**Product:** a floor-standing six-axis robot arm for tending presses

**Who needs it and why**
- Car-body press shops move blanks and heavy panels from press to press, three shifts a day. Smaller robots can't carry panel and gripper deep enough into the die.

**Volume and cost**
- 400 a year
- Manufacturing cost of €45,000 at most, without cabinet

**Performance**
- Payload 130 kg with gripper; its centre of gravity lies up to 400 mm ahead of the tool flange and 200 mm off its axis
- Reach 3.1 m, from the upright axis to the wrist centre
- A full 360° of swing; a loaded half turn in 2.5 s
- Returns to a taught point within 0.2 mm

**Size and mass**
- At most 2.2 t
- Base within 1.4 × 0.9 m, without plugs
- Shoulder at most 1.3 m wide
- With the tool pointing down, the arm's end passes an opening 400 mm high and 400 mm wide

**Surroundings**
- Drawing oil, scale and washing: gears, bearings, motors and electrics to IP67

**Must fit**
- Foundation plate: eight M24 on a radius of 400 mm, in pairs 7.5° either side of the diagonals; two guide sleeves of 45 mm on a circle of 770 mm, on one diagonal
- Tool side: ISO 9409-1-160, eleven M12 and a dowel
- The existing cabinet: six drives at 400 V, 24 V for brakes

**Safety and service**
- Every axis holds when power fails, and can be freed alone by hand
- Position is kept while the cabinet is off
- Power and signals for the gripper reach the upper arm

**Design reasoning**

## What 130 kg does to six axes

The payload weighs 1,275 N. With the flange 200 mm from axis 5, axes 4 and 5 hold 1,275 × √(0.6² + 0.2²) = 807 N m, or about 850 with the tilting body. Axis 6 holds 1,275 × 0.2 = 255 N m.

A half turn at 110°/s takes 1.64 s. Ramps of 0.86 s each add the other 0.86 s, so axis 1 needs 1.92 / 0.86 = 2.2 rad/s². With about 4,000 kg m² stretched out (an estimate), that is 8,900 N m.

## Keeping the upper arm's moment off axis 2

**1. Both large arm drives sit at the shoulder.** A motor and reducer at the elbow weigh 98 kg, and axis 2 would also carry the upper arm's whole moment: 8,600 + 4,400 + 1,200 = 14,200 N m. Instead, drive 3 turns a 500 mm crank, and a rod moves an equal lever on the upper arm. Axis 2 then carries the upper arm's weight as if it hung at the elbow, and the lower arm's own: an estimated 8,600 N m at full lean.

**2. A spring balancer takes part of that.** It runs from the elbow axis to a pin 282 mm above axis 2. At full lean it pulls 13.3 kN on a lever of 279 mm, which is 3,700 N m. Drive 2 holds the other 4,900. Leaning back 42°, it holds 5,800 − 1,900 = 3,900. A counterweight 0.6 m behind the axis would need 630 kg and break the 2.2 t limit.

**3. Lengths.** Axis 2 stands 300 mm forward; the lower arm is 1,280 mm; the wrist lies 1,505 mm ahead of the elbow and 280 above it. The angle between crank and lower arm stays within 20° to 160°, so axes 2 and 3 share their ranges.

**4. The rod.** Peak torque at the flattest angle gives 14,900 / (0.5 × sin 20°) = 87 kN. Over about 2,600 mm² of section that is 34 MPa.

## Six drives

| Axis | Needed, N m | Source | Rated / peak, N m | Motor speed, rpm |
|---|---|---|---|---|
| 1 | 8,900 in ramps | 38 N m motor, 180:1, limited by the reducer | 4,900 / 12,000 | 3,290 of 4,200 |
| 2 | 4,900 | 38 × 185 × 0.85 | 5,950 / 14,900 | 4,010 of 4,200 |
| 3 | about 4,400, estimated | as axis 2 | 5,950 / 14,900 | 4,010 of 4,200 |
| 4 | 850 | 19 × 57.6 × 0.96 | 1,050 / 2,400 | 1,440 of 1,500 |
| 5 | 850 | 8 × 158 × 0.82 | 1,040 / 2,000 | 3,150 of 3,600 |
| 6 | 255 | 8 × 81 × 0.85 | 550 / 1,400 | 3,240 of 3,600 |

**5. Cycloidal reducers on axes 1, 2, 3, 5 and 6** bring their own main bearings and seals. Cost decides the sharing: one motor type serves axes 1 to 3, one reducer type axes 2 and 3, and one motor type axes 5 and 6.

**6. Axis 4 has spur gears.** The wrist cable runs through its middle, so a reducer would have to be large and hollow. Two spur stages (16:128 and 15:108) should cost less. Their centres are fixed and their flanks ground, with 0.07 mm of backlash in each mesh.

## Iron where stiffness counts

**7. The links are sand-cast ductile iron.** At 400 a year, one pattern replaces the cutting, welding and stress relief of every box. Aluminium of the same section would bend 2.4 times as far, which hurts repeatability.

**8. The lower arm is a box of 226 × 272 mm with 14 mm walls, bowed forward.** A straight box centred on its axes would reach 113 mm back. At 160° the lever's end comes within 171 − 72 = 99 mm of that line and would strike it.

**9. The base spreads its load over four feet.** Both shoulder drives at peak, the arm's offset and its push at shoulder height tip it with an estimated 45,000 N m, or 45,000 / (8 × 0.4 / 2) = 28 kN a bolt.

## A full turn, with cables inside

**10. Motor 1 stands 205 mm beside the axis** and turns a hollow reducer. Seven cables rise through a pipe of 100 mm bore, and twist over a free length of about 750 mm between a clamp in the base and one on the deck.

**11. The stop tips over.** A fixed pin and lug, each about 42 mm wide, would cost about 12° of swing. This pin leans 15° either way, so the axis stops about 2° past each end of its 360°.

## A wrist that enters the die

**12. Motors 5 and 6 sit in the wrist.** Driving them from the elbow takes nested shafts and bevel gears, whose play reaches the tool. Three narrow spur gears let motor 5 lie across the housing behind its reducer.

**13. Seals.** Joint faces have O-rings, gaskets or flange sealant, and turning joints have lip seals or sealed bearings. A gasketed bulkhead shuts the wrist off from the forearm. The base's tray is only a draining cable way; its sockets are potted.

**14. Stopping.** Every motor has a spring-applied brake. Six guarded buttons in the frame each free one, with 24 V from the cabinet. The arm drops when axis 2 or 3 is freed, so a warning to sling it first must be printed on the board cover beside them; it isn't drawn yet. A battery keeps the turn counts.

## Making it

- **Iron castings:** mostly 2° draft, 3 mm of stock on machined faces, cores for the boxes. The shoulder pilots are bored to H6 in line, because the reducers' input gears have no bearing of their own.
- **Covers of gears, motors and wrist:** sand-cast A356, machined on the joint.
- **Shafts:** mostly 42CrMo4, turned, with ground seats.
- **Gears:** 16MnCr5, hobbed and case-hardened; the flanks of axis 4 are ground after hardening.
- **Balancer:** honed tube with welded ends, and two packs of four nested springs.
- **Sheet parts:** laser-cut, bent where needed. Gaskets are die-cut, and dampers vulcanised on steel plates.
- **Bought:** motors, reducers, bearings, seals, connectors, battery.

## Order of assembly and service

1. Join frame, reducer 1, cable pipe and base upside down; set them on their feet.
2. Press the parallel arm sideways into the lower arm, and lower both between the cheeks.
3. Push in reducers 2 and 3 from outside; add flanges and motors.
4. Build the upper arm on a bench, hang it on its elbow shafts, then fit the rod.
5. Fit motor 1.
6. Close and weld the balancer under a press. Two jack screws hold its piston while it goes onto its pins, and again when it is changed.
7. Add spacer and wrist, then boards and covers. The harness is threaded as each link goes on.
8. Fill with oil and calibrate.

For service, motor 1 lifts off, motors 2 and 3 come off outward once the arm is slung (their brakes go with them), and oil plugs are reached from outside.

## Check against the brief

- **Payload:** met in static torque on every axis, as tabled. Reducer 6's bearing must be confirmed for the overhung load.
- **Reach:** met, 300 + 1,280 sin 85° + 1,531 cos 4.5° = 3,101 mm.
- **Swing:** 360° met. The half turn in 2.5 s is calculated, to be tested. Fully stretched out, it can repeat only about every 6 s, or axis 1 exceeds its rated torque.
- **Repeatability 0.2 mm:** missed. Axis 4 has about 2 minutes of play, some 0.4 mm at the load if its side load reverses. Before the design is released, the play between its wheel and countershaft must be taken out, which leaves the motor's mesh with 0.07 / 80 / 7.2 × 632 = 0.08 mm. The model has no means of doing this. What has to be worked out is a wheel split in two, with springs that press its halves against opposite flanks: they must hold 850 / 0.135 = 6,300 N at the teeth, and the half fixed to the forearm, though narrower, must bear the peak and the springs together, 2,400 + 850 = 3,250 N m. Axis 1's gears, with 0.3 mm of backlash, would add 0.3 / 170 / 37 × 3,100 = 0.15 mm, so the controller must be set to swing into taught points from one side; the whole arm is then to be tested.
- **Mass:** 1,910 kg expected, to be weighed; 15% more would still pass.
- **Base:** met, 1,206 × 798 mm. **Shoulder:** met, 1,146 mm.
- **Die opening:** met, 356 high and 332 wide.
- **IP67:** to be tested; the tray itself is not sealed. Motors and upper-arm connectors are listed without a rating, and must be ordered to it.
- **Floor:** met, eight M24 on a radius of 400 mm, 7.5° either side of the diagonals, and two 45 mm sleeve seats on a circle of 770. **Tool:** met, eleven M12 and a 12 mm dowel on 160. **Cabinet:** 400 V and 24 V fit; the buyer must still say whether its drives give 27 A (68 peak) on axes 1 to 3 and 6 A (16 peak) on 4 to 6.
- **Brakes, position memory, gripper supply:** provided; holding torque to be tested. Motor 2's brake must be ordered for at least 4,900 / 185 = 26.5 N m, motor 4's for 850 / 57.6 = 15 and motor 5's for 850 / 158 = 5.4.
- **Hand release:** met while the cabinet supplies 24 V; missed in a full power failure, when an outside 24 V supply is needed. Someone may be pinned just then, so no robot may ship until the six release buttons have a 24 V battery of their own. The model doesn't have it. Its size, its place in the board room and its charging have to be worked out. All six brakes together take 5 A, and the three largest are alike, so it must give one brake up to 5 / 3 = 1.7 A.
- **Three shifts a day:** the life of gears, reducers and bearings still has to be worked out from the line's load cycle.
- **Cost:** not costed; quotes must show €45,000 or less before release. Sand castings, shared drives and the spur gears of axis 4 serve it.

Weak spots still open:

- The balancer passes the harness connector by about 10 mm, and by 3 with a damper crushed. If casting tolerances use that up, the connector must move inward.
- Small voids are likely in the base's rear tray corners, the rims of gear and motor covers, the spring guide and the tilting body's far boss. First castings are to be sectioned there, and feeders or chills added where voids show.
- Spring life needs a cycling test, and first a fatigue sum: the stress swings by 370 MPa, up to 790 in the thinnest wire.

design.py (build123d, millimetres) builds the pieces and their assembly, and ends with product, the parts list, where each made piece names the folder of its shop programs. Its other words: bodies: what moves as one, the first standing still; joins: how the copies of a body hold; joints: a tree, each at 0 in the pose drawn; stops: copies that meet at the end of a range; loops: pins that close a linkage; couples: gears, screws, belts and cables; followers: pushed along until they touch; springs: their two ends; cables: drawn only; order: each copy with the way it comes from, and how far; show: about six seconds of the product at work; stands: false if it is held, hung or bolted down; mounted: what a wall, door or bench holds; pushed: stays until it is moved on; part_of: the larger machine; yearly: how many are made in a year; spec: the ratings, loads, sizes and flows of such a product; drives: what moves each axis; tools: tool points with their payload; unit: two parts of one bought reducer or screw. Part 1 of 6:

FILE: design.py
"""Six-axis press-tending robot with a parallel rod and a spring balancer: 130 kg at 3.1 m."""

import math
from collections import namedtuple
from functools import cache

from build123d import *


# ---------------------------------------------------------------- axes and links
POSE = {1: -93, 2: -42, 3: -15, 4: 15, 5: 75, 6: 0}
LIMITS = {1: (-180, 180), 2: (-42, 85), 3: (-20, 120), 4: (-300, 300), 5: (-120, 120), 6: (-360, 360)}
SHOULDER_AT = (-300, 815)  # x and z of axis 2; the arm reaches toward -x
ARM_LENGTH = 1280
CRANK_LENGTH = 500
FOREARM_RISE = 280
FOREARM_LENGTH = 1505
FLANGE_REACH = 200

# ---------------------------------------------------------------- allowances and standards
STOCK = 3  # on the machined faces of castings
DRAFT = 2
LEAD_IN = 0.8
EDGE_BREAK = 0.5  # round a machined face whose rim a hand can meet
SPOT_FACE = 1.5  # so deep into the cast skin under a head
DRILL_TIP = 0.3  # of its diameter
TIGHT = 0.04  # a pressed shaft is so much over its hole
PLAY = 0.05  # a pilot or running shaft is so much under its hole
WIDE_PLAY = 0.2  # the same for pilots over 400
G6 = 0.02  # the same for a ring that slides on and is clamped
K5 = 0.01  # a pressed bearing's seat is so much over its bore
N7 = 0.03  # and its housing so much under its outer ring; half of it up to 50 across
DOWEL_GRIP, RUBBER_GRIP = 0.012, 0.3  # a dowel, and a lip seal or sealing cap, are so much over their holes
DIAMOND_LAND, DIAMOND_WAIST = 0.15, 0.7  # of a diamond dowel's diameter: each of its two lands, and its width between the reliefs
BACKLASH = 0.06  # of the module, off each tooth
GROUND_BACKLASH = 0.07  # in all, in each mesh of axis 4, whose flanks are ground after hardening
MOUTH = 2  # a bore that takes an O-ring opens so much a side, at 30 degrees
CORD, GROOVE_DEPTH = 3, 2.3  # O-rings in flat faces
GASKET_SHEET, GASKET = 1.2, 1  # rubber, as cut and as squeezed
FOAM_SHEET, FOAM = 3, 2  # foam, as cut and as squeezed down to its spacers
SHEET, BRACKET, BEND_RADIUS = 3, 4, 8
CENTRE = (0, 0)
PITCH = {3: 0.5, 4: 0.7, 5: 0.8, 6: 1, 8: 1.25, 10: 1.5, 12: 1.75, 16: 2, 20: 2.5, 24: 3, 30: 1.5, 36: 2, 40: 1.5, 55: 2}
CLEAR = {3: 3.4, 4: 4.5, 5: 5.5, 6: 6.6, 8: 9, 10: 11, 12: 13.5, 16: 17.5, 20: 22, 24: 30}
HEAD = {3: (5.5, 2.5), 4: (7, 3), 5: (8.5, 4), 6: (10, 5), 8: (13, 6), 10: (16, 8), 12: (18, 10), 16: (24, 14), 20: (30, 17), 24: (36, 19)}  # ISO 4762: head, key
KEY = {19: (6, 2.8), 20: (6, 2.8), 28: (8, 3.3), 32: (10, 3.3)}  # DIN 6885: width, depth in the hub

Ring = namedtuple("Ring", "bore outer width")
Bolts = namedtuple("Bolts", "count pcd d start skipped", defaults=(0, ()))
Dowel = namedtuple("Dowel", "d length radius angle")
Gear = namedtuple("Gear", "module teeth width shift backlash", defaults=(0, BACKLASH))
Motor = namedtuple("Motor", "frame length flange bolts pilot shaft reach socket o_ring")
Spring = namedtuple("Spring", "wire outer coils free step")
Socket = namedtuple("Socket", "length hole screws contacts")
Damper = namedtuple("Damper", "length width screw_span")

# ---------------------------------------------------------------- base: its tray lies toward its own +x
FOOT_HEIGHT, BASE_PLATE_TOP, BASE_TOP, TRAY_TOP = 10, 88, 182, 215
BASE_WALL = 24
BASE_PLAN = [(-410, 205, 70), (-255, 365, 70), (240, 365, 200), (350, 396), (420, 396)]  # one half: x, y, corner radius
BASE_CONE = [(0, 70), (362, 70), (362, 86), (232, 132, 30), (224, 156), (218, 172, 8), (200, 174), (198, BASE_TOP + STOCK), (0, BASE_TOP + STOCK)]
BASE_CEILING = 150
BASE_VAULT = [(0, 0), (345, 0), (345, 62), (200, 112, 20), (186, BASE_CEILING - STOCK, 8), (0, BASE_CEILING - STOCK)]
BASE_RIB_ENDS = {0: 395, 45: 385, 90: 350, 135: 385}  # by the rib's direction; each ends in a wall or over a foot
TRAY_FOOT = [(342, 399, 35), (640, 399, 50), (745, 275, 50)]
TRAY_RIM = [(366, 393, 35), (690, 393, 50), (796, 272, 50)]
TRAY_HATCH, TRAY_HATCH_AT = (210, 560), (585, 0)
TRAY_COVER, TRAY_CORNER, PLATE_CORNER = (260, 610), 30, 10
PLUG_WALL, PLUG_WALL_AT = 735, (0, 110)
PLUG_WINDOW, PLUG_PLATE = (360, 90), (410, 134)
POWER_SOCKET, SIGNAL_SOCKET, SOCKET_CORNER = Socket(140, (112, 36), (130, 32), (6, 3)), Socket(93, (66, 36), (83, 32), (5, 2)), 2  # bulkhead housings 24B and 10B
SOCKETS = [(POWER_SOCKET, (-100, 0)), (SIGNAL_SOCKET, (25, 0)), (SIGNAL_SOCKET, (127, 0))]  # motors, signals, customer
SOCKET_BACK = 30  # the potted back shell
EARTH_AT = (445, -130)
BASE_CLAMP, BASE_CLAMP_AT, BASE_CLAMP_PITCH, BASE_CLAMP_SCREW_SPAN = (36, 210, 36), (370, 0), 24, 190  # under the front wall of the tray
FOOT_PAD = [(195, 352, 12), (195, 290, 30), (290, 195, 30), (352, 195, 12), (352, 250, 30), (250, 352, 30)]
FLOOR_BOLT_RADIUS, FLOOR_BOLT_SPREAD, FLOOR_BOLT_SEAT = 400, 7.5, 86
FLOOR_BOLT_GRIP = 90  # the bolts are 140 long; the 50 in the foundation plate are left off
GUIDE_SLEEVES, GUIDE_SLEEVE_DEPTH = Bolts(2, 770, 45, 135), 20  # seats for the foundation plate's two guide sleeves
# A lug on the frame tips the stop pin over against either wall of its pocket, so axis 1 turns through 360 degrees and is stopped 2 past each end
STOP_PIN_X, STOP_PIN_D, STOP_PIN_Z, STOP_PIN_TILT = 412, 44, (116, 140, 390), 15  # z of its foot, pivot and tip
STOP_BLOCK, STOP_BLOCK_FOOT, STOP_POCKET = (88, 124), 112, (46, 60)
STOP_LUG, STOP_LUG_AT, STOP_LUG_FOOT = (40, 44), (-405, 0), 358
SYNC_ANGLE, SYNC_PAD_TOP, SYNC_WIDTH = -78, 132, 100
SYNC_PROFILE = [(250, 0), (345, 0), (398, 175), (325, 215)]  # radius, height over its pad
SYNC_SCREWS = [(290, -28), (290, 28)]
SYNC_MARK, MARK_D = (10, 17), 5  # the zero mark of axis 1, from the bracket's tip and from its middle

# ---------------------------------------------------------------- axis 1
CARRIER_1_BOLTS, CASE_1_BOLTS, CENTRE_GEAR_BOLTS = Bolts(18, 300, 16), Bolts(24, 484, 12, 7.5), Bolts(6, 170, 10)
CARRIER_1_DOWEL, CASE_1_DOWEL = Dowel(16, 40, 150, 10), Dowel(10, 24, 242, 0)
CARRIER_1_D, CARRIER_1_PILOT, CASE_1_D, CASE_1_FLANGE_D, CASE_1_PILOT = 362, 240, 460, 510, 450
CASE_1_FOOT, CASE_1_FLANGE, CASE_1_TOP = 230, 275, 345
PIPE, PIPE_COLLAR, PIPE_FOOT = Ring(100, 110, 285), 126, 170
CENTRE_GEAR, PINION_1 = Gear(2.5, 136, 30), Gear(2.5, 28, 34)
CENTRE_GEAR_Z, CENTRE_GEAR_BORE = 392, 138
PIPE_SEAL, PIPE_O_RING = Ring(110, 140, 12), 115
DECK_CLAMP, DECK_CLAMP_SPIGOT, DECK_CLAMP_BOLTS = (172, 12), 10, Bolts(4, 156, 6, 0)  # over the pipe
# Diameter, x and y of each cable in that clamp, in the order in which they lie in the base
PIPE_WAYS = {"motor 1": (16, 14, -32), "motor 2": (16, -16, -31), "link": (10, -35, -8), "upper arm": (20, 8, -7), "brakes": (10, -35, 8), "customer": (14, 10, 16), "motor 3": (16, -16, 31)}
DRAIN_ANGLE, DRAIN_Z = -30, 295
FILLER_AT, BREATHER_AT = (130, 120), (40, 110)  # the breather stands inside the centre gear's rim, clear of the oil that it throws
MOTOR_1_AT, MOTOR_1_Z = (123, -164), 475
MOTOR_PAD_D, MOTOR_PAD_FOOT, MOTOR_PAD_DRAFT = 238, 430, 5
REDUCER_RATIO = {1: 37, 2: 185, 3: 185, 5: 57, 6: 81}

# ---------------------------------------------------------------- frame; cheeks and ear are measured from axis 2
RING_FOOT, RING_RADIUS, RING_RIBS, RING_HOLES_Z = 315, 290, 24, 338
DECK_FOOT, DECK_EDGE, DECK_TOP, DECK_CEILING = 405, 438, 468, 438
DECK_PLAN = [(-425, -280, 30), (307, -280, 190), (307, 215, 90), (255, 290, 30), (-425, 290, 30)]
DECK_CROWN = [(-415, -235, 20), (245, -235, 150), (245, 170, 70), (200, 235, 20), (-415, 235, 20)]
CHEEK_IN, CHEEK_OUT, CHEEK_WALL = 150, 282, 20
CHEEK_ROWS = [(CHEEK_IN, 244, -150, 244), (CHEEK_IN + 8, 251, -157, 251), (228, 232, -141, 232), (272, 226, -127, 226), (279, 218, -115, 214)]  # y, radius, front foot, rear foot
CHEEK_WEB = (192, 228)
CHEEK_WINDOW, CHEEK_WINDOW_AT = (150, 56), (-15, -325)
CHEEK_PAD, CHEEK_PAD_Y = [(170, -213, 6), (254, -213, 10), (254, -89, 10), (170, -89)], (165, 281)
FRAME_EARTH_AT, FRAME_EARTH_TURN = (70, -260), -20
CHEEK_THREADS = [(-144, -204), (-82, -247)]
RING_MARK_ANGLE, RING_MARK_Z = -75, 365
EAR_PLAN = [(0, 250), (505, 222, 55), (290, -130, 120), (290, -380), (150, -380), (215, 0)]
EAR_POCKET = [(90, 218), (460, 197, 30), (268, -122, 100), (268, -335, 10), (90, -335)]
EAR_Y, EAR_WEB = (190, 272), 22
EAR_HOLE, EAR_HOLE_AT = 50, (390, 156)
EAR_RIBS = [(170, 166), (292, 62), (426, 114), (420, 129), (296, 81), (180, 178)]
BOX_FRONT, BOX_BACK, BOX_TOP, BOX_WALL, BOX_LAND = -560, -335, 600, 24, 2  # the gasket lies on a raised land, milled flat
BOX_WINDOW, BOX_WINDOW_AT, BOX_COVER = (236, 112), (0, 514), (284, 156)
CABLE_ENTRY, CABLE_ENTRY_AT, CABLE_ENTRY_WAYS = 60, (0, 528), (22, 20)
BATTERY_AT, BATTERY_SCREW_SPAN = (-72, 514), 76
# Dampers catch the lower arm and the parallelogram past both ends, and the parallel arm past its rear end
# The front pair meets a flat on the lower arm 220 from axis 2, and bears 2 MPa at rated torque and 5 at peak
FRAME_DAMPERS_AT, FRAME_DAMPERS_Z = [(-520, -56), (-520, 56)], 604
CHIN, CHIN_WIDTH = [(-165, -140), (-176, -181, 4), (-264, -181, 4), (-290, -150)], 224  # that flat, as it lies on the dampers
REAR_DAMPERS_AT, OVERRUN = [(-107, 572), (107, 572)], 3  # on the back of the board room; degrees past the range at which the dampers are met
DAMPER_POST, DAMPER_POST_Y = [(-400, 580), (BOX_BACK, 580), (BOX_BACK, 634, 4), (-368, 634, 12)], 68  # behind each of these
HEEL, HEEL_Y = [(-5, -100), (-5, -295, 8), (42, -295, 15), (105, -80)], (98, 140)  # as it lies on its damper
HEEL_SOLE, HEEL_SOLE_Y = [(-5, -186, 8), (-5, -295, 8), (42, -295, 15), (52, -186, 15)], 74  # as wide as the damper
GAUGE_HOLE, GAUGE_HOLE_AT = 14, (20, -278)  # a pin through cheek and heel sets the zero of axes 2 and 3
DAMPER, DAMPER_HEIGHT = Damper(76, 44, 46), 30
FRAME_DAMPER = Damper(110, 70, 76)
DAMPER_PLATE, DAMPER_LEDGE, DAMPER_WELL = 6, 1, 13  # the rubber is vulcanised on a steel plate, and the screws bear on that, each in a well

# ---------------------------------------------------------------- axes 2 and 3
CARRIER_2_BOLTS, CASE_2_BOLTS, MOTOR_FLANGE_BOLTS = Bolts(12, 216, 16), Bolts(16, 342, 12), Bolts(12, 406, 10, 15)
CARRIER_2_DOWEL, CASE_2_DOWEL = Dowel(16, 40, 108, 15), Dowel(10, 24, 171, 11)
HUB_FACE, CARRIER_2_D, CARRIER_2_PILOT, CARRIER_2_LENGTH, CARRIER_2_GRIP = 146, 268, 160, 122, 104
CASE_2_PILOT, CASE_2_FLANGE_D, CASE_2_FLANGE = 310, 368, 28  # this pilot and the motor flange's are H6 in one line, for they centre the input gear
CARRIER_2_O_RING, CASE_2_O_RING, CASE_2_GROOVE = 245, 304, (205, 211)
MOTOR_FLANGE_D, MOTOR_FLANGE_RIM, MOTOR_FLANGE_BOSS, MOTOR_FLANGE_TOP = 430, 15, 262, 24
MOTOR_FLANGE_PILOT, MOTOR_FLANGE_GROOVE = 372, Ring(378, 388, 3)
MOTOR_FLANGE_PAD = 9  # it stands into the oil room, and keeps the motor's threads blind
OIL_PLUGS = Bolts(2, 304, 16, 90)
MAIN_MOTOR = Motor(180, 240, 20, Bolts(4, 200, 12, 45), 130, 32, 84, (110, 218), 141)
ELBOW_MOTOR = Motor(130, 225, 13, Bolts(4, 145, 8, 45), 110, 28, 38, (79, 202), 115)
# Motor 4 has a gear motor's drive end: a nose brings a roller bearing NJ 207 (C 56 kN) within 36 of the mesh, where it takes 2.4 kN, and 5.5 at peak torque
MOTOR_NOSE, NOSE_BEARING, NOSE_BEARING_Z = (96, 33), Ring(35, 72, 17), -25
WRIST_MOTOR = Motor(100, 190, 10, Bolts(4, 115, 6, 45), 80, 19, 48, (15, 208), 85)
SHAFT_SHOULDER, HUB_OVERHANG = 12, 1  # from a motor's flange; a hub stands so far past its shaft, and the end screw clamps it
# The input gears of reducers 2, 3 and 6 have no bearing: each is keyed and screwed on its motor's shaft, and touches the reducer only with its teeth
INPUT_2, INPUT_2_GRIP, INPUT_6, INPUT_GAP = (52, 124), 10, (32, 44), 1  # diameter and length; the gap all round, where the teeth mesh
MOTOR_COVER_HEIGHT, MOTOR_COVER_BOLTS = 26, Bolts(4, 160, 5, 45)

# ---------------------------------------------------------------- lower arm: z runs from axis 2 to the elbow
ARM_ROWS = [(0, -100, 96, 138, 30), (150, -168, 60, 139, 42), (320, -190, 42, 138, 52), (560, -188, 38, 136, 55), (820, -165, 40, 134, 55),
            (1020, -134, 66, 135, 48), (1160, -106, 80, 136, 36), (ARM_LENGTH, -84, 84, 136, 24)]  # z, front, rear, half width, corner radius
ARM_ROOM = [(168, -157, 42, 124, 32), (320, -176, 28, 124, 40), (560, -174, 24, 122, 42), (820, -151, 26, 120, 42), (1020, -120, 51, 120, 36), (1150, -93, 63, 116, 28)]
HUB_RADIUS, HUB_IN, ARM_EAR_Y, ARM_EAR_RADIUS = 140, -94, (26, 84), 106
HUB_SLOT_X, HUB_SLOT_FOOT, HUB_SLOT_ROOF = (-260, 200), -160, 152
HUB_SLOT_CORNER, ARM_EAR_CORNER = 30, 6  # the roof's round corners lead the torque of axis 2 from hub and ear into the box
FORK_SLOT = [(-200, 1182), (-24, 1178, 13), (-24, 1150, 13), (-50, 1150), (-50, 1110), (200, 1110), (200, 1400), (-200, 1400)]  # its floor ends in a round nose beside the harness
FORK_WINDOW_FOOT, FORK_WINDOW_CORNER = 1050, 50  # the slot runs out in the rear wall, whose round corners lead the prongs' load into the box
FORK_IN, FORK_OUT, FORK_RADIUS = 92, 140, 88
ELBOW_AT = (0, ARM_LENGTH)
ARM_DAMPER = (58, (56, 935))  # x of the pad, then y and z
ARM_BOSSES, ARM_BOSS_FACE = [(-58, 1022), (58, 1022)], 74
ARM_PAD, ARM_PAD_AT, ARM_PAD_FACE = (26, 50), (30, 444), 46
ARM_RIB_RADIUS, ARM_RIB_ANGLES, ARM_RIB_WIDTH, ARM_RIB_Y = 292, (87, 105, 123), 26, (100, 147)  # on the near side, curved about axis 2
CLAMP, CLAMP_AT, CLAMP_PAD, CLAMP_SCREW_SPAN = (52, 44, 42), (0, 1010), (44, 69), 24  # the harness clamp inside the rear wall
HARNESS, HARNESS_RISE = [(20, -7), (14, 12)], 26  # diameter and y of the two cables, and their height over the pad
INNER_BEARING, OUTER_BEARING = Ring(60, 110, 34), Ring(80, 140, 40)  # BS2-2212-2RS, BS2-2216-2RS
SMALL_CAP, LARGE_CAP = (110, 10), (130, 12)
ELBOW_BEARING, ELBOW_SEAL, ELBOW_NUT, ELBOW_BEARING_Y = Ring(60, 110, 23.75), Ring(60, 90, 8), Ring(55, 75, 11), 99  # 30212, KM11
ELBOW_COVER_BOLTS, ELBOW_COVER_D, ELBOW_COVER_RIM, ELBOW_COVER_GRIP = Bolts(6, 140, 10), 172, 19, 9

# ---------------------------------------------------------------- parallel arm and rod
CRANK_SIDE = [(-62, 64, 60), (35, 64, 60), (165, -28, 70), (330, 52, 150), (567, 68, 66), (567, -62, 62), (330, -135, 250), (130, -150, 120), (-62, -50, 62)]
CRANK_PLAN = [(-70, -67), (580, -67), (580, -35), (415, -35, 10), (415, 35, 10), (580, 35), (580, 67), (440, 67, 60), (200, 141, 80), (60, 141), (60, 92),
              (185, 92, 20), (185, -20, 20), (-70, -20)]
CRANK_WINDOW = [(228, -28, 15), (375, -28, 15), (375, 44, 15), (325, 44, 15), (290, 70, 30), (228, 90, 15)]
CRANK_DAMPER = (32, (360, 58))  # z of its step, then x and y
CRANK_ROD_WAY = [(405, -160), (600, -160), (600, 160), (150, 160), (150, 72), (405, -22, 30)]
CRANK_DISC_IN, CRANK_HUB_FACE = 96, -70
INNER_SHAFT_SEAT, OUTER_SHAFT_SEAT = 50, 96
PIVOT_AT = (CRANK_LENGTH, 0)
PIVOT_IN, PIVOT_SLOT, PIVOT_OUT, PIVOT_RADIUS = 32, 35, 67, 67
ROD_BEARING = Ring(50, 80, 40)  # NNF 5010
ROD_SHAFT_LENGTH, ROD_SHAFT_HEAD, ROD_SHAFT_SEAT, LOCK_SCREW_Y = 124, 56, 10, 50
ROD_SHOULDER_BORE, WASHER_PLAY = 72, (0.5, 0.1)  # each washer is centred in the rod's eye: its play across and along
ROD_DEPTH, ROD_WIDTH, ROD_WEB, ROD_EYE_RADIUS = 82, 56, 20, 66

# ---------------------------------------------------------------- balancer: z runs up its axis to the elbow
BALANCER_Y, BALANCER_PIN_RISE, BALANCER_BOSS_FACE, BALANCER_PIN_SEAT = -260, 282, 232, 40
BALANCER_PIN_GRIP = 0.06  # the pin is so much over its hole, so that the balancer's pull never lifts it from its seat
BALANCER_TUBE, BALANCER_TOP, BALANCER_LID, BALANCER_SPIGOT = Ring(220, 230, 616), -90, 12, 4  # cylinder tube, sold with its bore honed to H9
HEAD_EYE, FOOT_EYE, EYE_SPIGOT = Ring(73, 130, 56), Ring(60, 92, 52), 40
HEAD_SEAL, FOOT_SEAL = Ring(55, 78, 8), Ring(45, 65, 8)
HEAD_BEARING, FOOT_BEARING = Ring(45, 85, 23), Ring(35, 72, 23)  # 22209, 22207
HEAD_NUT, FOOT_NUT = Ring(40, 58, 9), Ring(30, 45, 7)  # KM8, KM6
DRAWBAR_D, DRAWBAR_LENGTH, FOOT_EYE_NECK = 50, 774, 82
BUSH, NOSE_D, NOSE_LENGTH, SLEEVE = Ring(50, 58, 50), 70, 46, Ring(53, 78, 120)
# The bar is guided by its bush and, 300 or more above it, by a ring on the piston: the unit's weight loads the bush with 0.4 MPa at most
# The sleeve holds the grease for the bush, behind a wiper
PISTON_D, PISTON_RIM, PISTON_PLATE, PISTON_HUB = 217, 16, 33, (80, 12)
PISTON_AIR_HOLES = Bolts(8, 65, 8)  # the air that the piston sweeps passes here, inside the centre spring
GUIDE_RING, WIPER, NIPPLE_Z = Ring(214.7, 219.7, 9.7), Ring(50, 60, 7), -75
GUIDE_PLATE, GUIDE_LENGTH, SPRING_FLOOR = 8, 90, 6
# Each spring is wound against its neighbour; together they pull with 6.5 kN upright and 13 kN at full reach, where they take 3700 of the 8600 N m off axis 2
# Over that stroke the corrected shear stress swings by 370 MPa, up to 680 in the thickest wire and 790 in the thinnest, and each keeps the gap of EN 13906-1 from solid
OUTER_SPRING, INNER_SPRING, CORE_SPRING, CENTRE_SPRING = Spring(16, 210, 4.75, 410, 0), Spring(13, 172, 5.75, 425, 3), Spring(11, 140, 7.5, 440, 6), Spring(9, 112, 9.5, 450, 9)  # step: so far below the outer spring
SPRINGS = {"Outer spring": OUTER_SPRING, "Inner spring": INNER_SPRING, "Core spring": CORE_SPRING, "Centre spring": CENTRE_SPRING}
SPRING_SEAT, SPRING_PLAY = 3, 2  # each stands in a recess and under a pilot, so deep and with so much play
SPRING_END = 0.2  # the finishing cut on each ground end

# ---------------------------------------------------------------- arm housing: x runs rearward from the elbow
AXIS_4_AT = (0, FOREARM_RISE)
HOUSING_FRONT, GEAR_CASE_FRONT, GEAR_FLOOR, GEAR_SEAM = -130, 133, 165, 255
BARREL = [(0, HOUSING_FRONT - STOCK), (132, HOUSING_FRONT - STOCK), (134, -66, 12), (118, -40, 30), (118, 160), (0, 160)]
BARREL_ROOM = [(0, -200), (112, -200), (112, -78), (103, -78), (102, 122, 20), (72, 122), (72, 200), (0, 200)]
GEAR_CASE = [(-280, -134, 36), (-100, -164, 120), (178, -164, 160), (178, 180, 172), (-137, 180, 70), (-280, 50, 55)]  # y and z from axis 4
GEAR_RIM = 20
GEAR_DOME = [(372, [(-168, -104, 40), (-70, -140, 110), (154, -140, 138), (154, 156, 150), (-92, 156, 70), (-168, 62, 70)]),
             (390, [(-136, -92, 40), (-60, -132, 100), (144, -132, 128), (144, 144, 140), (-76, 144, 70), (-136, 60, 70)]),
             (397, [(-112, -78, 36), (-50, -114, 86), (126, -114, 110), (126, 126, 122), (-62, 126, 60), (-112, 52, 60)])]
GEAR_COVER_RIM, GEAR_COVER_WALL = 14, 8
GEAR_COVER_SCREWS = [(-270, -40), (-252, 62), (-175, 132), (-70, 170), (47, 165), (146, 89), (167, -24), (114, -119), (-10, -154), (-170, -142), (-260, -125)]
COVER_PLUG_ANGLES = (180, 125, 45, -62)
GEAR_COVER_DOWELS = [(-270, -5), (168, 4)]  # a round one beside the countershaft, then a diamond one
FUNNEL_LIP = [(0, 392), (90, 392), (88, 403, 4), (0, 403)]
FUNNEL = [(0, 240), (74, 240), (74, 290), (50, 306, 10), (52, 372, 30), (80, 404), (0, 404)]
FUNNEL_GROMMET, FUNNEL_GROMMET_X = Ring(26, 107, 18), 314
LUG_SIDE = [(-128, 230), (-70, -80, 70), (75, -80, 70), (105, 32, 40), (170, 32), (170, 230)]
LEVER_SIDE = [(60, 45), (200, 24, 200), (570, -100, 70), (570, 56, 68), (340, 91, 200), (240, 92, 10), (238, 140), (60, 180)]
LEVER_CHANNEL = [(-140, -120), (620, -120), (620, 160), (418, 160), (418, 52, 15), (240, 72), (150, 104), (130, 150, 15), (-84, 150, 20), (-56, 16, 10), (-140, 16)]
LUG_FACE, ELBOW_PILOT_DEPTH, ELBOW_THREAD = 88, 25, 36
ELBOW_COLLAR, ELBOW_WRENCH_HOLES = (88, 8), Bolts(4, 74, 8)  # the thread draws the collar into its recess with 1200 N m
HARNESS_HOLE, HARNESS_HOLE_AT = 60, (60, 108)
EQUIPMENT_PADS, EQUIPMENT_PAD_TOP = [(-45, -78), (-45, 78), (75, -78), (75, 78)], 402
FRONT_BEARING, REAR_BEARING, COUNTER_BEARING = Ring(170, 230, 38), Ring(120, 165, 29), Ring(20, 47, 15.25)  # 32934, 32924, 30204
FRONT_SEAL, REAR_SEAL = Ring(190, 230, 15), Ring(140, 170, 12)
FRONT_BEARING_X = -113
SETTING_RING, COUNTER_SHIM = Ring(120.6, 134, 2.8), Ring(37, 46.8, 0.5)  # ground or chosen at assembly, to preload each pair of taper bearings
# Axis 4 runs on fixed centres with about 2 minutes of play. Each mesh has 0.096 of radial room; ground runout (ISO 1328 grade 5), bearings, fits and bores take 0.075 at worst
WHEEL_4, COUNTER_PINION = Gear(2.5, 108, 48, -0.4, GROUND_BACKLASH / 5), Gear(2.5, 15, 52, 0.4, GROUND_BACKLASH / 5)
COUNTER_GEAR, PINION_4 = Gear(1.25, 128, 24, -0.3, GROUND_BACKLASH / 2.5), Gear(1.25, 16, 28, 0.3, GROUND_BACKLASH / 2.5)
WHEEL_4_X, COUNTER_GEAR_X, COUNTER_SEAT, PINION_4_SHANK = 210, 170, 28, (17, 34, 7)  # shank: diameter, length, flat
COUNTER_FLOOR, COUNTER_HUB, COVER_BOSSES = 152, (46, 36), 264
MOTOR_4_AT, MOTOR_4_X = (-198, -52), 130
CABLE_GUIDE_PROFILE, CABLE_GUIDE_X = [(-100, 0), (0, 0), (0, 48)], (176, 254)  # y from the lever's side, z from its shelf
CABLE_GUIDE_Z, CABLE_GUIDE_SCREWS = 66, [(190, 96), (220, 96)]
JUNCTION, JUNCTION_AT = (160, 58, 50), (215, -153)  # so far inboard that the balancer passes it when the lever lies on its damper
CUSTOMER_PROFILE, CUSTOMER_X = [(120, 0), (0, 0), (0, -48)], (345, 435)
CUSTOMER_Z, CUSTOMER_SCREWS = 62, [(365, 30), (405, 30)]
CUSTOMER_PLUG, CUSTOMER_PLUG_AT = (74, 62, 104), (390, 148)
PLUG_SCREW_SPAN = 50

# ---------------------------------------------------------------- forearm: x runs rearward from the elbow
TUBE_END, TUBE_JOINT, WRIST_JOINT = -72, -578, -995
TUBE_D, SPACER_D, FOREARM_BORE = 176, 164, 136
JOINT_D, JOINT_RIM, JOINT_PILOT, JOINT_BOLTS = 228, 24, 170, Bolts(12, 203, 12, 15)
SPINDLE_BORE, SPINDLE_PILOT, SPINDLE_FLANGE, SPINDLE_END = 84, 108, 18, 180
SPINDLE_BOLTS, SPINDLE_DOWEL, WHEEL_BOLTS = Bolts(16, 142, 12, 0, (0,)), Dowel(10, 24, 71, 0), Bolts(16, 102, 8)
TUBE_RIB_X, TUBE_RIB_FACE, TUBE_THREAD_X, SPACER_RIB_FACE, SPACER_THREAD_X = (-528, -200), 94, -410, 100, -790

# ---------------------------------------------------------------- wrist: x runs rearward from axis 5
WRIST_BACK = FOREARM_LENGTH + WRIST_JOINT
WRIST_SIDE = [(-107, -107, 92), (300, -107, 300), (455, -80, 70), (455, 80, 70), (300, 107, 300), (-107, 107, 92)]
WRIST_BARREL = [(0, 150), (100, 150), (120, 230, 150), (130, 340, 200), (126, 450, 80), (114, 480, 20), (114, WRIST_BACK + STOCK), (0, WRIST_BACK + STOCK)]
WRIST_FACE, WRIST_FLOOR, WRIST_GAP, WRIST_THROAT, WRIST_RIM, THROAT_HOLE, THROAT_HOLE_SPAN = 140, 116, 104, 190, 14, 25, 84
WRIST_COVER_HEIGHT, WRIST_COVER_EDGE, WRIST_COVER_WALL, WRIST_COVER_SEAT, WRIST_COVER_RIM = 26, 15, 5, 10, 15
WRIST_COVER_CROWN = [(-58, -58, 48), (270, -58, 150), (350, -44, 36), (350, 44, 36), (270, 58, 150), (-58, 58, 48)]  # the flat panel that its flanks rise to
WRIST_COVER_SCREWS = [(-76, 76), (165, 101.5), (445, 44)]  # one half
WRIST_CORD, WRIST_GROOVE, WRIST_GROOVE_INSET = 2, (2.5, 1.5), 11  # the cover sits metal to metal, with an O-ring inside its screws
WRIST_OIL_PLUGS = [(40, -129), (250, -129)]  # in the underside of the gear room of axis 5
BULKHEAD, BULKHEAD_X, BULKHEAD_BORE, BULKHEAD_BOLTS, BULKHEAD_NUT = Ring(40.5, 158, SHEET), 494, 120, Bolts(8, 138, 5), Ring(40, 52, 6)
GEAR_5, IDLER_5, PINION_5, GEAR_5_Y = Gear(2, 83, 12), Gear(2, 86, 12), Gear(2, 30, 12), 139
GEAR_WASHER, COUNTERSUNK_HEAD = Ring(6.6, 28, 4), 13.44  # ISO 10642 M6
IDLER_BEARING, TILT_BEARING = Ring(20, 47, 14), Ring(60, 95, 18)  # 6204, 6012
IDLER_CIRCLIP, IDLER_GROOVE, IDLER_HUB = Ring(41, 49.5, 1.75), 1.85, 19  # DIN 472 47 x 1.75 keeps the idler on its bearing
TILT_SEAL, TILT_BOSS_FACE = Ring(60, 85, 8), 89  # DIN 3760; it shuts the far cheek ahead of its bearing, with the lip toward the water
CASE_5_BOLTS, CARRIER_5_BOLTS, JOURNAL_BOLTS = Bolts(12, 166, 8, 15), Bolts(12, 96, 10, 15), Bolts(4, 44, 6, 45)
CASE_5_PILOT, CASE_5_FLANGE_D, CASE_5_FLANGE, CASE_5_Y, CARRIER_5_D, CARRIER_5_GRIP = 150, 182, 13, (73, 135), 128, 55
WRIST_CARRIER_D, WRIST_CARRIER_PILOT, CARRIER_5_DOWEL, CARRIER_6_DOWEL = 124, 50, Dowel(8, 16, 34, 0), Dowel(10, 24, 50, 22.5)
MOTOR_PLATE, MOTOR_PLATE_BOLTS = Ring(80, 170, 14), Bolts(16, 154, 6, 0, (2, 6, 10, 14))
JOURNAL_BORE, JOURNAL_PILOT, INPUT_5_SHAFT = 26, 56, 20

# ---------------------------------------------------------------- tilting body: z runs from axis 5 to the tool flange
TILT_BOX, TILT_ROOM, TILT_BOX_AT = (136, 148), (108, 120), (0, 6)
TILT_BACK, TILT_NEAR, TILT_FAR = -100, 70, 86
DRUM_D, DRUM_Z, PLATE_6_Z, CASE_6_LENGTH, CASE_6_GRIP, CARRIER_6_TOP = 196, (78, 166), 98, 50, 41, 170
TILT_CAP_HEIGHT, TILT_CAP_RIM, TILT_CAP_SCREWS = 55, 8, (122, 70)
TOOL_FLANGE_D, TOOL_RECESS, TOOL_BOLTS = 200, (100, 8), Bolts(12, 160, 12)  # ISO 9409-1-160-11-M12
CARRIER_6_BOLTS, TOOL_FLANGE_GRIP = Bolts(8, 76, 10), 11

# ---------------------------------------------------------------- boards, measured from the middle of their cover
BOARD, STANDOFF, BOARD_MARGIN = 1.6, 12, 5
MEASURING_BOARD, MEASURING_BOARD_AT = (124, 96), (-50, 0)
BRAKE_BOARD, BRAKE_BOARD_AT = (90, 64), (66, 0)
BRAKE_BUTTONS, BUTTON_HOLE = [(x, y) for y in (-9, 9) for x in (-26, 0, 26)], 13
GUARD, GUARD_AT, GUARD_GAP, FINGER_HOLE = (153, 156), (65.5, 0), 5, 14  # a button is reached only by a finger through its own hole


# ================================================================ sketches and features
# A side is the way that a face looks ("+Z"), a level is its coordinate, and a spot is the other two coordinates in x, y, z order.
Cut = namedtuple("Cut", "kind side level spots d depth inner", defaults=(0, 0))
Turned = namedtuple("Turned", "start outside inside", defaults=((),))  # z of the lower end, then steps of (diameter, z where it ends)


def sign(side):
    return 1 if side[0] == "+" else -1


def point(side, level, spot=CENTRE):
    k = "XYZ".index(side[-1])
    return Vector(*spot[:k], level, *spot[k:2])


def on(side, level, spot=CENTRE, turn=0):
    """The place on a face, with z pointing out of it."""
    across = (0, 1, 0) if side[-1] == "X" else (1, 0, 0)
    return Plane(point(side, level, spot), across, point(side, sign(side))).location * Rot(0, 0, turn)


def polar(radius, angle, at=CENTRE):
    return at[0] + radius * math.cos(math.radians(angle)), at[1] + radius * math.sin(math.radians(angle))


def spots(bolts, at=CENTRE):
    return [polar(bolts.pcd / 2, bolts.start + 360 * k / bolts.count, at) for k in range(bolts.count) if k not in bolts.skipped]


def corners(size, at=CENTRE, radius=0):
    return [(at[0] + i * size[0] / 2, at[1] + j * size[1] / 2, radius)[:3 if radius else 2] for i, j in ((-1, -1), (1, -1), (1, 1), (-1, 1))]


def pair(span, at=CENTRE, angle=0):
    return [polar(span / 2, angle + 180, at), polar(span / 2, angle, at)]


def both_halves(half):
    return [(p[0], -p[1], *p[2:]) for p in half] + half[::-1]


def moved(points, by=CENTRE, turn=0):
    return [(*polar(math.hypot(*p[:2]), math.degrees(math.atan2(p[1], p[0])) + turn, by), *p[2:]) for p in points]


def inset(points, by):
    """A convex, anticlockwise outline drawn in all round."""
    out = []
    for before, p, after in zip(points[-1:] + points, points, points[1:] + points[:1]):
        a, b = (Vector(*p[:2]) - Vector(*before[:2])).normalized(), (Vector(*after[:2]) - Vector(*p[:2])).normalized()
        reach = by / (1 + a.dot(b))
        out.append((p[0] - (a.Y + b.Y) * reach, p[1] + (a.X + b.X) * reach, *(max(r - by, 3) for r in p[2:])))
    return out


def sketch_on(plane, points):
    """A closed outline; a third number rounds that corner."""
    with BuildSketch(plane) as sketch:
        area = sum(p[0] * q[1] - q[0] * p[1] for p, q in zip(points, points[1:] + points[:1]))
        Polygon(*[p[:2] for p in (points if area > 0 else points[::-1])], align=None)
        for u, v, radius in (p for p in points if len(p) > 2):
            fillet(sketch.vertices().sort_by_distance((u, v, 0))[0], radius)
    return sketch.sketch


def outline(points, axis="Z", level=0):
    return sketch_on({"X": Plane.YZ.offset(level), "Y": Plane.XZ.offset(-level), "Z": Plane.XY.offset(level)}[axis], points)


def extruded(points, axis, start, end, taper=0, mode=Mode.ADD):
    """Extrudes an outline from one level to another."""
    face = outline(points, axis, start).face()
    extrude(face if face.normal_at().dot(point(axis, end - start)) > 0 else -face, abs(end - start), taper=taper, mode=mode)


def revolved(profile, axis="Z", at=CENTRE, mode=Mode.ADD):
    """Revolves a profile of (radius, level) about an axis through that spot."""
    plane = Plane(on("+" + axis, 0, at))
    revolve(sketch_on(Plane(plane.origin, plane.x_dir, -plane.y_dir), profile), Axis(plane.origin, plane.z_dir), mode=mode)


def boss(d, axis, start, end, at=CENTRE, taper=0, mode=Mode.ADD):
    revolved([(0, start), (d / 2, start), (d / 2 - abs(end - start) * math.tan(math.radians(taper)), end), (0, end)], axis, at, mode)


def hollow(d, axis, start, end, at=CENTRE, taper=0):
    boss(d, axis, start, end, at, taper, Mode.SUBTRACT)


def band(bore, outer, start, end, mode=Mode.ADD):
    revolved([(bore / 2, start), (outer / 2, start), (outer / 2, end), (bore / 2, end)], mode=mode)


def ribbed(radius, start, end, rise):
    """A rib or groove in a profile, from below."""
    return [(radius, start), (radius + rise, start), (radius + rise, end), (radius, end)]


def face_groove(bore, level):
    """For an O-ring of that bore, in a face that looks down."""
    band(bore - 1, bore + 2 * CORD + 1, level, level + GROOVE_DEPTH, Mode.SUBTRACT)


def profile_of(shape):
    """The half section of a turned piece, with a lead-in on each outside corner but those of a circlip's groove."""
    def run(steps):
        return [(d / 2, z) for (d, end), start in zip(steps, [shape.start] + [s[1] for s in steps]) for z in (start, end)]

    points, out = run(shape.outside) + run(shape.inside or [(0, shape.outside[-1][1])])[::-1], []
    sharp = [z for way, steps in ((1, shape.outside), (-1, shape.inside))
             for (d0, z0), (d, z1), (d1, _) in zip(steps, steps[1:], steps[2:]) if d0 == d1 and way * (d0 - d) > 0 for z in (z0, z1)]
    for before, p, after in zip(points[-1:] + points, points, points[1:] + points[:1]):
        a, b = Vector(p) - Vector(before), Vector(after) - Vector(p)
        size = min(LEAD_IN, 0.4 * a.length, 0.4 * b.length)
        broken = p[0] > 0 and a.cross(b).Z > 0 and p[1] not in sharp
        out += [tuple(Vector(p) + way.normalized() * size)[:2] for way in (-a, b)] if broken else [p]
    return out


def faced(side, level, d, inner=0, at=CENTRE, stock=STOCK):
    return Cut("face", side, level, [at], d, stock, inner)


def back_faced(side, level, d, inner, at=CENTRE):
    """A face that a disc cutter reaches from behind."""
    return Cut("back", side, level, [at], d, STOCK + 2, inner)


def skimmed(side, level, path, width):
    """A rim or pad that is milled flat along a path."""
    return Cut("skim", side, level, path, width, STOCK)


def seat(side, level, d, depth, at=CENTRE, cored=None):
    """An H7 bore with a lead-in; cored is the hole that the casting brings."""
    return Cut("seat", side, level, [at], d, depth, d - 2 * STOCK if cored is None else cored)


def spigot(side, level, d, height, outer, play=PLAY):
    """A pilot that stands on a flange's face."""
    return Cut("spigot", side, level, [CENTRE], outer, height, d - play)


def mouth(side, level, d, at=CENTRE):
    """The lead-in for an O-ring."""
    return Cut("mouth", side, level, [at], d, MOUTH / math.tan(math.radians(30)))


def broken_rim(side, level, d, at=CENTRE):
    """The edge break round a faced boss or flange."""
    return Cut("rim", side, level, [at], d, EDGE_BREAK)


def broken_edge(side, level, path):
    """The same along an outline."""
    return Cut("edge", side, level, path, 0, EDGE_BREAK)


def drafted(d, rise, taper=DRAFT):
    """The diameter of a boss so far over its foot."""
    return d - 2 * rise * math.tan(math.radians(taper))


def drilled(side, level, where, d, depth, tip=0):
    return Cut("drill", side, level, where, d, depth, tip)


def sunk(side, level, where, d, depth):
    return Cut("sink", side, level, where, d, depth)


def reamed(side, level, where, d, depth):
    return Cut("ream", side, level, where, d, depth, d - (0.3 if d <= 13 else 0.5))


def tapped(side, level, where, d, depth):
    return Cut("tap", side, level, where, d, depth, round(d - PITCH[d] + 0.01, 1))


def dowel_hole(side, level, dowel, at=CENTRE, turn=0):
    """It takes half the dowel, and is reamed down to the drill's cone. The far side is the near one turned over."""
    spot = polar(dowel.radius, (-dowel.angle if side == "+Y" else dowel.angle) - turn, at)
    return reamed(side, level, [spot], dowel.d, dowel.length / 2 + 1)._replace(kind="dowel")


def zero_mark(side, level, spot):
    """A drilled dot; it lines up with the one across the joint at the axis's zero."""
    return drilled(side, level, [spot], MARK_D, 2, DRILL_TIP * MARK_D)


def bolt_holes(side, level, bolts, depth, at=CENTRE):
    return drilled(side, level, spots(bolts, at), CLEAR[bolts.d], depth)


def bolt_sinks(side, level, bolts, depth):
    return sunk(side, level, spots(bolts), HEAD[bolts.d][0] + 1.5, depth)


def bolt_threads(side, level, bolts, depth, at=CENTRE):
    return tapped(side, level, spots(bolts, at), bolts.d, depth)


def pilot_depth(cut):
    """How deep the drill goes ahead of a tap or reamer."""
    return cut.depth + (2.5 * PITCH[cut.d] if cut.kind == "tap" else 1.5)


def cut_section(cut):
    r, inner, depth = cut.d / 2, cut.inner / 2, cut.depth
    if cut.kind in ("face", "back"):
        return [(inner, 0), (r, 0), (r, depth), (inner, depth)]
    if cut.kind == "spigot":
        return [(inner, 0), (r, 0), (r, depth), (inner - LEAD_IN, depth), (inner, depth - LEAD_IN)]
    if cut.kind == "groove":
        return [(inner, 0), (r, 0), (r, -depth), (inner, -depth)]
    if cut.kind == "seat":
        return [(0, 0), (r + LEAD_IN, 0), (r, -LEAD_IN), (r, -depth), (0, -depth)]
    if cut.kind == "mouth":
        return [(0, 0), (r + MOUTH, 0), (r, -depth), (0, -depth)]
    if cut.kind == "rim":
        return [(r - 2 * depth, depth), (r + depth, depth), (r + depth, -2 * depth)]
    if cut.kind in ("tap", "ream"):
        return [(0, 0), (r, 0), (r, -depth), (inner, -depth), (inner, -pilot_depth(cut)), (0, -pilot_depth(cut))]
    if cut.kind == "dowel":
        return [(0, 0), (r, 0), (r, -depth), (inner, -depth), (0, -depth - DRILL_TIP * cut.inner)]
    return [(0, 0), (r, 0), (r, -depth), (0, -depth - cut.inner)]


def machined(cuts):
    """Takes faces, seats and holes out of the piece that is being built."""
    for cut in cuts:
        if cut.kind == "skim":
            (u0, u1), (v0, v1) = ((min(p[k] for p in cut.spots), max(p[k] for p in cut.spots)) for k in (0, 1))
            patch = corners((u1 - u0 + cut.d, v1 - v0 + cut.d), ((u0 + u1) / 2, (v0 + v1) / 2))
            extruded(patch, cut.side[1], cut.level, cut.level + sign(cut.side) * cut.depth, mode=Mode.SUBTRACT)
        elif cut.kind == "channel":
            outer, inner = (outline(inset(cut.spots, way * cut.d / 2), cut.side[1], cut.level) for way in (-1, 1))
            extrude(outer - inner, cut.depth, dir=point(cut.side, -sign(cut.side)), mode=Mode.SUBTRACT)
        elif cut.kind == "edge":
            foot, out = outline(cut.spots, cut.side[1], cut.level - sign(cut.side) * cut.depth), point(cut.side, sign(cut.side))
            kept = loft([foot, outline(inset(cut.spots, cut.depth), cut.side[1], cut.level)], ruled=True, mode=Mode.PRIVATE)
            add(extrude(foot, cut.depth, dir=out, mode=Mode.PRIVATE) - kept, mode=Mode.SUBTRACT)
        else:
            tool = revolve(sketch_on(Plane.XZ, cut_section(cut)), Axis.Z, mode=Mode.PRIVATE)
            with Locations(*[on(cut.side, cut.level, spot) for spot in cut.spots]):
                add(tool, mode=Mode.SUBTRACT)


def tip_d(gear):
    return gear.module * (gear.teeth + 2 + 2 * gear.shift)


def centres(a, b):
    return a.module * (a.teeth + b.teeth) / 2


def tooth_gaps(gear, level):
    """All that lies outside the involute teeth of 20 degrees; one tooth stands on +x."""
    pitch = gear.module * gear.teeth / 2
    base, root, tip = pitch * math.cos(math.radians(20)), pitch + (gear.shift - 1.25) * gear.module, pitch + (gear.shift + 1.1) * gear.module
    thickness = gear.module * (math.pi / 2 + 2 * gear.shift * math.tan(math.radians(20)) - gear.backlash)

    def involute(radius):
        angle = math.acos(min(base / radius, 1))
        return math.tan(angle) - angle

    def flank(radius, way):
        half = thickness / (2 * pitch) + involute(pitch) - involute(radius)
        return polar(radius, way * (180 / gear.teeth - math.degrees(half)))

    foot = max(base, root)
    with BuildSketch(mode=Mode.PRIVATE) as gap:
        with BuildLine():
            for way in (1, -1):
                ThreePointArc(*[flank(radius, way) for radius in (foot, (foot + tip) / 2, tip)])
                if foot > root:
                    Line(flank(root, way), flank(foot, way))
            Line(flank(root, -1), flank(root, 1))
            Polyline(flank(tip, -1), (tip + gear.module, 0), flank(tip, 1))
        make_face()
    with BuildSketch(Plane.XY.offset(level)) as gaps:
        with PolarLocations(0, gear.teeth, 180 / gear.teeth):
            add(gap.sketch)
    return gaps.sketch


def keyway(shaft, level=0, under=0):
    width, depth = KEY[shaft]
    return outline([(0, -width / 2), (shaft / 2 + depth - under, -width / 2), (shaft / 2 + depth - under, width / 2), (0, width / 2)], "Z", level)


def folded(profile):
    """The section of a bent sheet that lies left of the profile's direction."""
    ways = [(Vector(q) - Vector(p)).normalized() for p, q in zip(profile, profile[1:])]
    near, far = [], []
    for p, a, b in zip(profile, ways[:1] + ways, ways + ways[-1:]):
        reach, turn = BRACKET / (1 + a.dot(b)), a.cross(b).Z
        radii = [(), ()] if abs(turn) < 1e-9 else [(BEND_RADIUS + BRACKET,), (BEND_RADIUS,)][::1 if turn > 0 else -1]
        near.append((*p, *radii[0]))
        far.append((p[0] - (a.Y + b.Y) * reach, p[1] + (a.X + b.X) * reach, *radii[1]))
    return near + far[::-1]


# ================================================================ base
FLOOR_BOLTS = [polar(FLOOR_BOLT_RADIUS, 45 + 90 * k + way * FLOOR_BOLT_SPREAD) for k in range(4) for way in (-1, 1)]
STOP_PIVOT_HOLE = 16.5
TRAY_SCREWS = corners((TRAY_COVER[0] - 22, TRAY_COVER[1] - 40)) + pair(TRAY_COVER[0] - 22)
PLUG_PLATE_SCREWS = corners((PLUG_PLATE[0] - 22, PLUG_PLATE[1] - 22))

BASE_CUTS = {
    **{f"foot {k + 1}": skimmed("-Z", 0, moved([(190, 350), (350, 190)], turn=90 * k), 112) for k in range(4)},
    "screw face": faced("-Z", BASE_CEILING, 336, 264),
    "floor holes": sunk("+Z", FLOOR_BOLT_SEAT, FLOOR_BOLTS, CLEAR[24], FLOOR_BOLT_SEAT + 1),
    "washer seats": sunk("+Z", BASE_PLATE_TOP + 1, FLOOR_BOLTS, 48, BASE_PLATE_TOP + 1 - FLOOR_BOLT_SEAT),
    "gearbox face": faced("+Z", BASE_TOP, 404, CARRIER_1_PILOT - 20),
    "gearbox pilot": seat("+Z", BASE_TOP, CARRIER_1_PILOT, 6, cored=PIPE.bore),
    "pipe seat": seat("+Z", BASE_TOP - 6, PIPE_COLLAR, BASE_TOP - 6 - PIPE_FOOT, cored=PIPE.bore),
    "gearbox holes": bolt_holes("+Z", BASE_TOP, CARRIER_1_BOLTS, BASE_TOP - BASE_CEILING),
    "gearbox dowel": dowel_hole("+Z", BASE_TOP, CARRIER_1_DOWEL),
    **{f"sleeve seat {k}": seat("-Z", 0, GUIDE_SLEEVES.d, GUIDE_SLEEVE_DEPTH, spot, cored=0) for k, spot in enumerate(spots(GUIDE_SLEEVES), 1)},
    "stop pin screw hole": drilled("+X", STOP_PIN_X + STOP_BLOCK[0] / 2, [(0, STOP_PIN_Z[1])], STOP_PIVOT_HOLE, (STOP_BLOCK[0] - STOP_POCKET[0]) / 2),
    "stop pin threads": tapped("+X", STOP_PIN_X - STOP_POCKET[0] / 2, [(0, STOP_PIN_Z[1])], 16, 38),
    "clamp threads": tapped("-Z", BASE_PLATE_TOP - BASE_WALL, pair(BASE_CLAMP_SCREW_SPAN, BASE_CLAMP_AT, 90), 6, 12),
    "clip threads": tapped("-Y", 1 - BASE_PLAN[1][1], [(55, 70)], 6, 12),
    "tray wall threads": tapped("-X", TRAY_RIM[0][0] - 4, pair(450, (0, 188)), 12, 16),
    "cover threads": tapped("+Z", TRAY_TOP, moved(TRAY_SCREWS, TRAY_HATCH_AT), 6, 13),
    "earth thread": tapped("-Z", TRAY_TOP - 22, [EARTH_AT], 6, 12),
    "plate threads": tapped("+X", PLUG_WALL, moved(PLUG_PLATE_SCREWS, PLUG_WALL_AT), 6, 13),
    "bracket threads": tapped("+Z", SYNC_PAD_TOP, moved(SYNC_SCREWS, turn=SYNC_ANGLE), 8, 16),
    "drain": tapped("-Y", -BASE_PLAN[1][1] - 2, [(25, 48)], 16, 30),  # the end of a drain hose, which is left out
}


def stop_pocket():
    """Its walls lean as the pin does when it is tipped over."""
    slope, half = math.tan(math.radians(STOP_PIN_TILT)), STOP_POCKET[1] / 2
    at_pivot = STOP_PIN_D / 2 / math.cos(math.radians(STOP_PIN_TILT))
    wall = [(half, STOP_BLOCK_FOOT), (half, STOP_PIN_Z[1] + (half - at_pivot) / slope), (at_pivot + (TRAY_TOP - STOP_PIN_Z[1]) * slope, TRAY_TOP)]
    return wall + [(-y, z) for y, z in wall[::-1]]


@cache
def base_casting():
    with BuildPart() as base:
        extruded(both_halves(BASE_PLAN), "Z", FOOT_HEIGHT, BASE_PLATE_TOP, DRAFT)
        fillet(base.edges().group_by(Axis.Z)[-1], 10)
        tray = loft([outline(both_halves(TRAY_FOOT), "Z", FOOT_HEIGHT), outline(both_halves(TRAY_RIM), "Z", TRAY_TOP)], ruled=True, mode=Mode.PRIVATE)
        add(tray.fillet(10, tray.edges().group_by(Axis.Z)[-1]))
        revolved(BASE_CONE)
        extruded(moved(corners((120, SYNC_WIDTH + 16), (294, 0), 14), turn=SYNC_ANGLE), "Z", 80, SYNC_PAD_TOP, 5)
        boss(40, "Y", -350, BASE_CUTS["drain"].level, BASE_CUTS["drain"].spots[0])
        # The underside is hollow and ribbed, and open toward the tray for the harness
        extruded(inset(both_halves(BASE_PLAN[:2] + [(450, BASE_PLAN[1][1], 30)]), BASE_WALL), "Z", 0, BASE_PLATE_TOP - BASE_WALL, mode=Mode.SUBTRACT)
        revolved(BASE_VAULT, mode=Mode.SUBTRACT)
        extruded(both_halves([(392, 368, 20), (628, 368, 30), (PLUG_WALL - BASE_WALL, 270, 30)]), "Z", 0, TRAY_TOP - 22, mode=Mode.SUBTRACT)
        for angle in range(45, 360, 45):
            end = BASE_RIB_ENDS[angle % 180]
            rib = [(195, FOOT_HEIGHT + 4), (end, FOOT_HEIGHT + 4), (end, 70), (195, 126)]
            extrude(sketch_on(Plane.XZ.rotated((0, 0, angle)), rib), 10, both=True)
        for k in range(4):
            extruded(moved(FOOT_PAD, turn=90 * k), "Z", FOOT_HEIGHT, -STOCK, 5)
            extruded(moved(FOOT_PAD, turn=90 * k), "Z", FOOT_HEIGHT, FOOT_HEIGHT + 12)
        for spot in FLOOR_BOLTS:
            boss(54, "Z", FOOT_HEIGHT + 2, 70, spot)
        for spot in spots(GUIDE_SLEEVES):
            boss(GUIDE_SLEEVES.d + 24, "Z", FOOT_HEIGHT + 2, GUIDE_SLEEVE_DEPTH + 14, spot)
        extruded(corners(STOP_BLOCK, (STOP_PIN_X, 0), 10), "Z", STOP_BLOCK_FOOT, TRAY_TOP - 10)
        extruded(stop_pocket(), "X", STOP_PIN_X - STOP_POCKET[0] / 2, STOP_PIN_X + STOP_POCKET[0] / 2, mode=Mode.SUBTRACT)
        hollow(PIPE.bore, "Z", 100, BASE_TOP)
        hollow(CARRIER_1_PILOT - 2 * STOCK, "Z", BASE_TOP + STOCK, BASE_TOP - STOCK, taper=5)
        extruded(corners(TRAY_HATCH, TRAY_HATCH_AT, 30), "Z", 150, TRAY_TOP, mode=Mode.SUBTRACT)
        extruded(corners((PLUG_PLATE[0] + 16, PLUG_PLATE[1] + 12), PLUG_WALL_AT, 14), "X", PLUG_WALL, 820, mode=Mode.SUBTRACT)
        extruded(corners(PLUG_WINDOW, PLUG_WALL_AT, 14), "X", 690, PLUG_WALL, mode=Mode.SUBTRACT)
    return base.part


def make_base():
    with BuildPart() as base:
        add(base_casting())
        machined(BASE_CUTS.values())
    return base.part


# ================================================================ frame
SIDES = ("-Y", "+Y")  # the drive of axis 2, the drive of axis 3
BALANCER_PIN_AT = (SHOULDER_AT[0], SHOULDER_AT[1] + BALANCER_PIN_RISE)
RING_ANGLES = [360 * k / RING_RIBS for k in range(RING_RIBS)]
RING_THREAD = tapped("+X", RING_RADIUS, [(0, RING_HOLES_Z)], 16, 20)  # in each rib, for extra stops
RING_MARK = zero_mark("+X", RING_RADIUS + 0.5, (0, RING_MARK_Z))
HEEL_TURN = {side: OVERRUN - LIMITS[axis][0] for side, axis in zip(SIDES, (2, 3))}
GAUGE_SPOTS = {side: moved([GAUGE_HOLE_AT], turn=turn) for side, turn in HEEL_TURN.items()}
CHEEK_FACE = CHEEK_ROWS[-1][0]
BOX_SCREWS = [(i * (BOX_COVER[0] - 22) / 4, j * (BOX_COVER[1] - 22) / 2) for i in range(-2, 3) for j in range(-1, 2) if j or abs(i) == 2]
BOX_LAND_EDGE = inset(corners(BOX_COVER, BOX_WINDOW_AT, PLATE_CORNER), -3)
FRAME_CUTS = {
    "gearbox face": faced("-Z", RING_FOOT, 2 * RING_RADIUS + 12, CASE_1_PILOT - 20),
    "gearbox pilot": seat("-Z", RING_FOOT, CASE_1_PILOT, CASE_1_TOP - RING_FOOT + 2),
    "gearbox threads": bolt_threads("-Z", RING_FOOT, CASE_1_BOLTS, 24),
    "gearbox mouth": mouth("-Z", RING_FOOT, CASE_1_PILOT),
    "gearbox dowel": dowel_hole("-Z", RING_FOOT, CASE_1_DOWEL),
    "clamp threads": bolt_threads("+Z", DECK_TOP, DECK_CLAMP_BOLTS, 11),
    "seal seat": seat("-Z", DECK_CEILING, PIPE_SEAL.outer, PIPE_SEAL.width),
    "motor pad": faced("+Z", MOTOR_1_Z, 244, 80, MOTOR_1_AT),
    "motor pad rim": broken_rim("+Z", MOTOR_1_Z, drafted(MOTOR_PAD_D, MOTOR_1_Z - MOTOR_PAD_FOOT, MOTOR_PAD_DRAFT), MOTOR_1_AT),
    "motor pilot": seat("+Z", MOTOR_1_Z, MAIN_MOTOR.pilot, 6, MOTOR_1_AT, cored=90),
    "filler seat": sunk("+Z", DECK_TOP, [FILLER_AT, BREATHER_AT], 25, 2),
    "filler thread": tapped("+Z", DECK_TOP - 2, [FILLER_AT], 16, DECK_TOP - DECK_CEILING + 2),
    "breather thread": tapped("+Z", DECK_TOP - 2, [BREATHER_AT], 16, DECK_TOP - DECK_CEILING + 2),
    "motor threads": bolt_threads("+Z", MOTOR_1_Z, MAIN_MOTOR.bolts, 24, MOTOR_1_AT),
    **{f"{name} {side}": cut for side in SIDES for name, cut in {
        "flange face": faced(side, sign(side) * CHEEK_OUT, MOTOR_FLANGE_D + 8, MOTOR_FLANGE_PILOT - 20, SHOULDER_AT),
        "flange rim": broken_rim(side, sign(side) * CHEEK_OUT, MOTOR_FLANGE_D, SHOULDER_AT),
        "flange pilot": seat(side, sign(side) * CHEEK_OUT, MOTOR_FLANGE_PILOT, CHEEK_OUT - CHEEK_WEB[1], SHOULDER_AT),
        "web face": faced(side, sign(side) * CHEEK_WEB[1], MOTOR_FLANGE_PILOT - 8, CASE_2_PILOT - 20, SHOULDER_AT),
        "reducer pilot": seat(side, sign(side) * CHEEK_WEB[1], CASE_2_PILOT, CHEEK_WEB[1] - CHEEK_WEB[0] + 1, SHOULDER_AT),
        "reducer threads": bolt_threads(side, sign(side) * CHEEK_WEB[1], CASE_2_BOLTS, 25, SHOULDER_AT),
        "reducer mouth": mouth(side, sign(side) * CHEEK_WEB[1], CASE_2_PILOT, SHOULDER_AT),
        "reducer dowel": dowel_hole(side, sign(side) * CHEEK_WEB[1], CASE_2_DOWEL, SHOULDER_AT),
        "gauge hole": drilled(side, sign(side) * CHEEK_PAD_Y[1], moved(GAUGE_SPOTS[side], SHOULDER_AT), GAUGE_HOLE, CHEEK_PAD_Y[1] - CHEEK_IN),
        "flange threads": bolt_threads(side, sign(side) * CHEEK_OUT, MOTOR_FLANGE_BOLTS, 20, SHOULDER_AT),
    }.items()},
    "pin face": faced("-Y", -BALANCER_BOSS_FACE, 76, 20, BALANCER_PIN_AT),
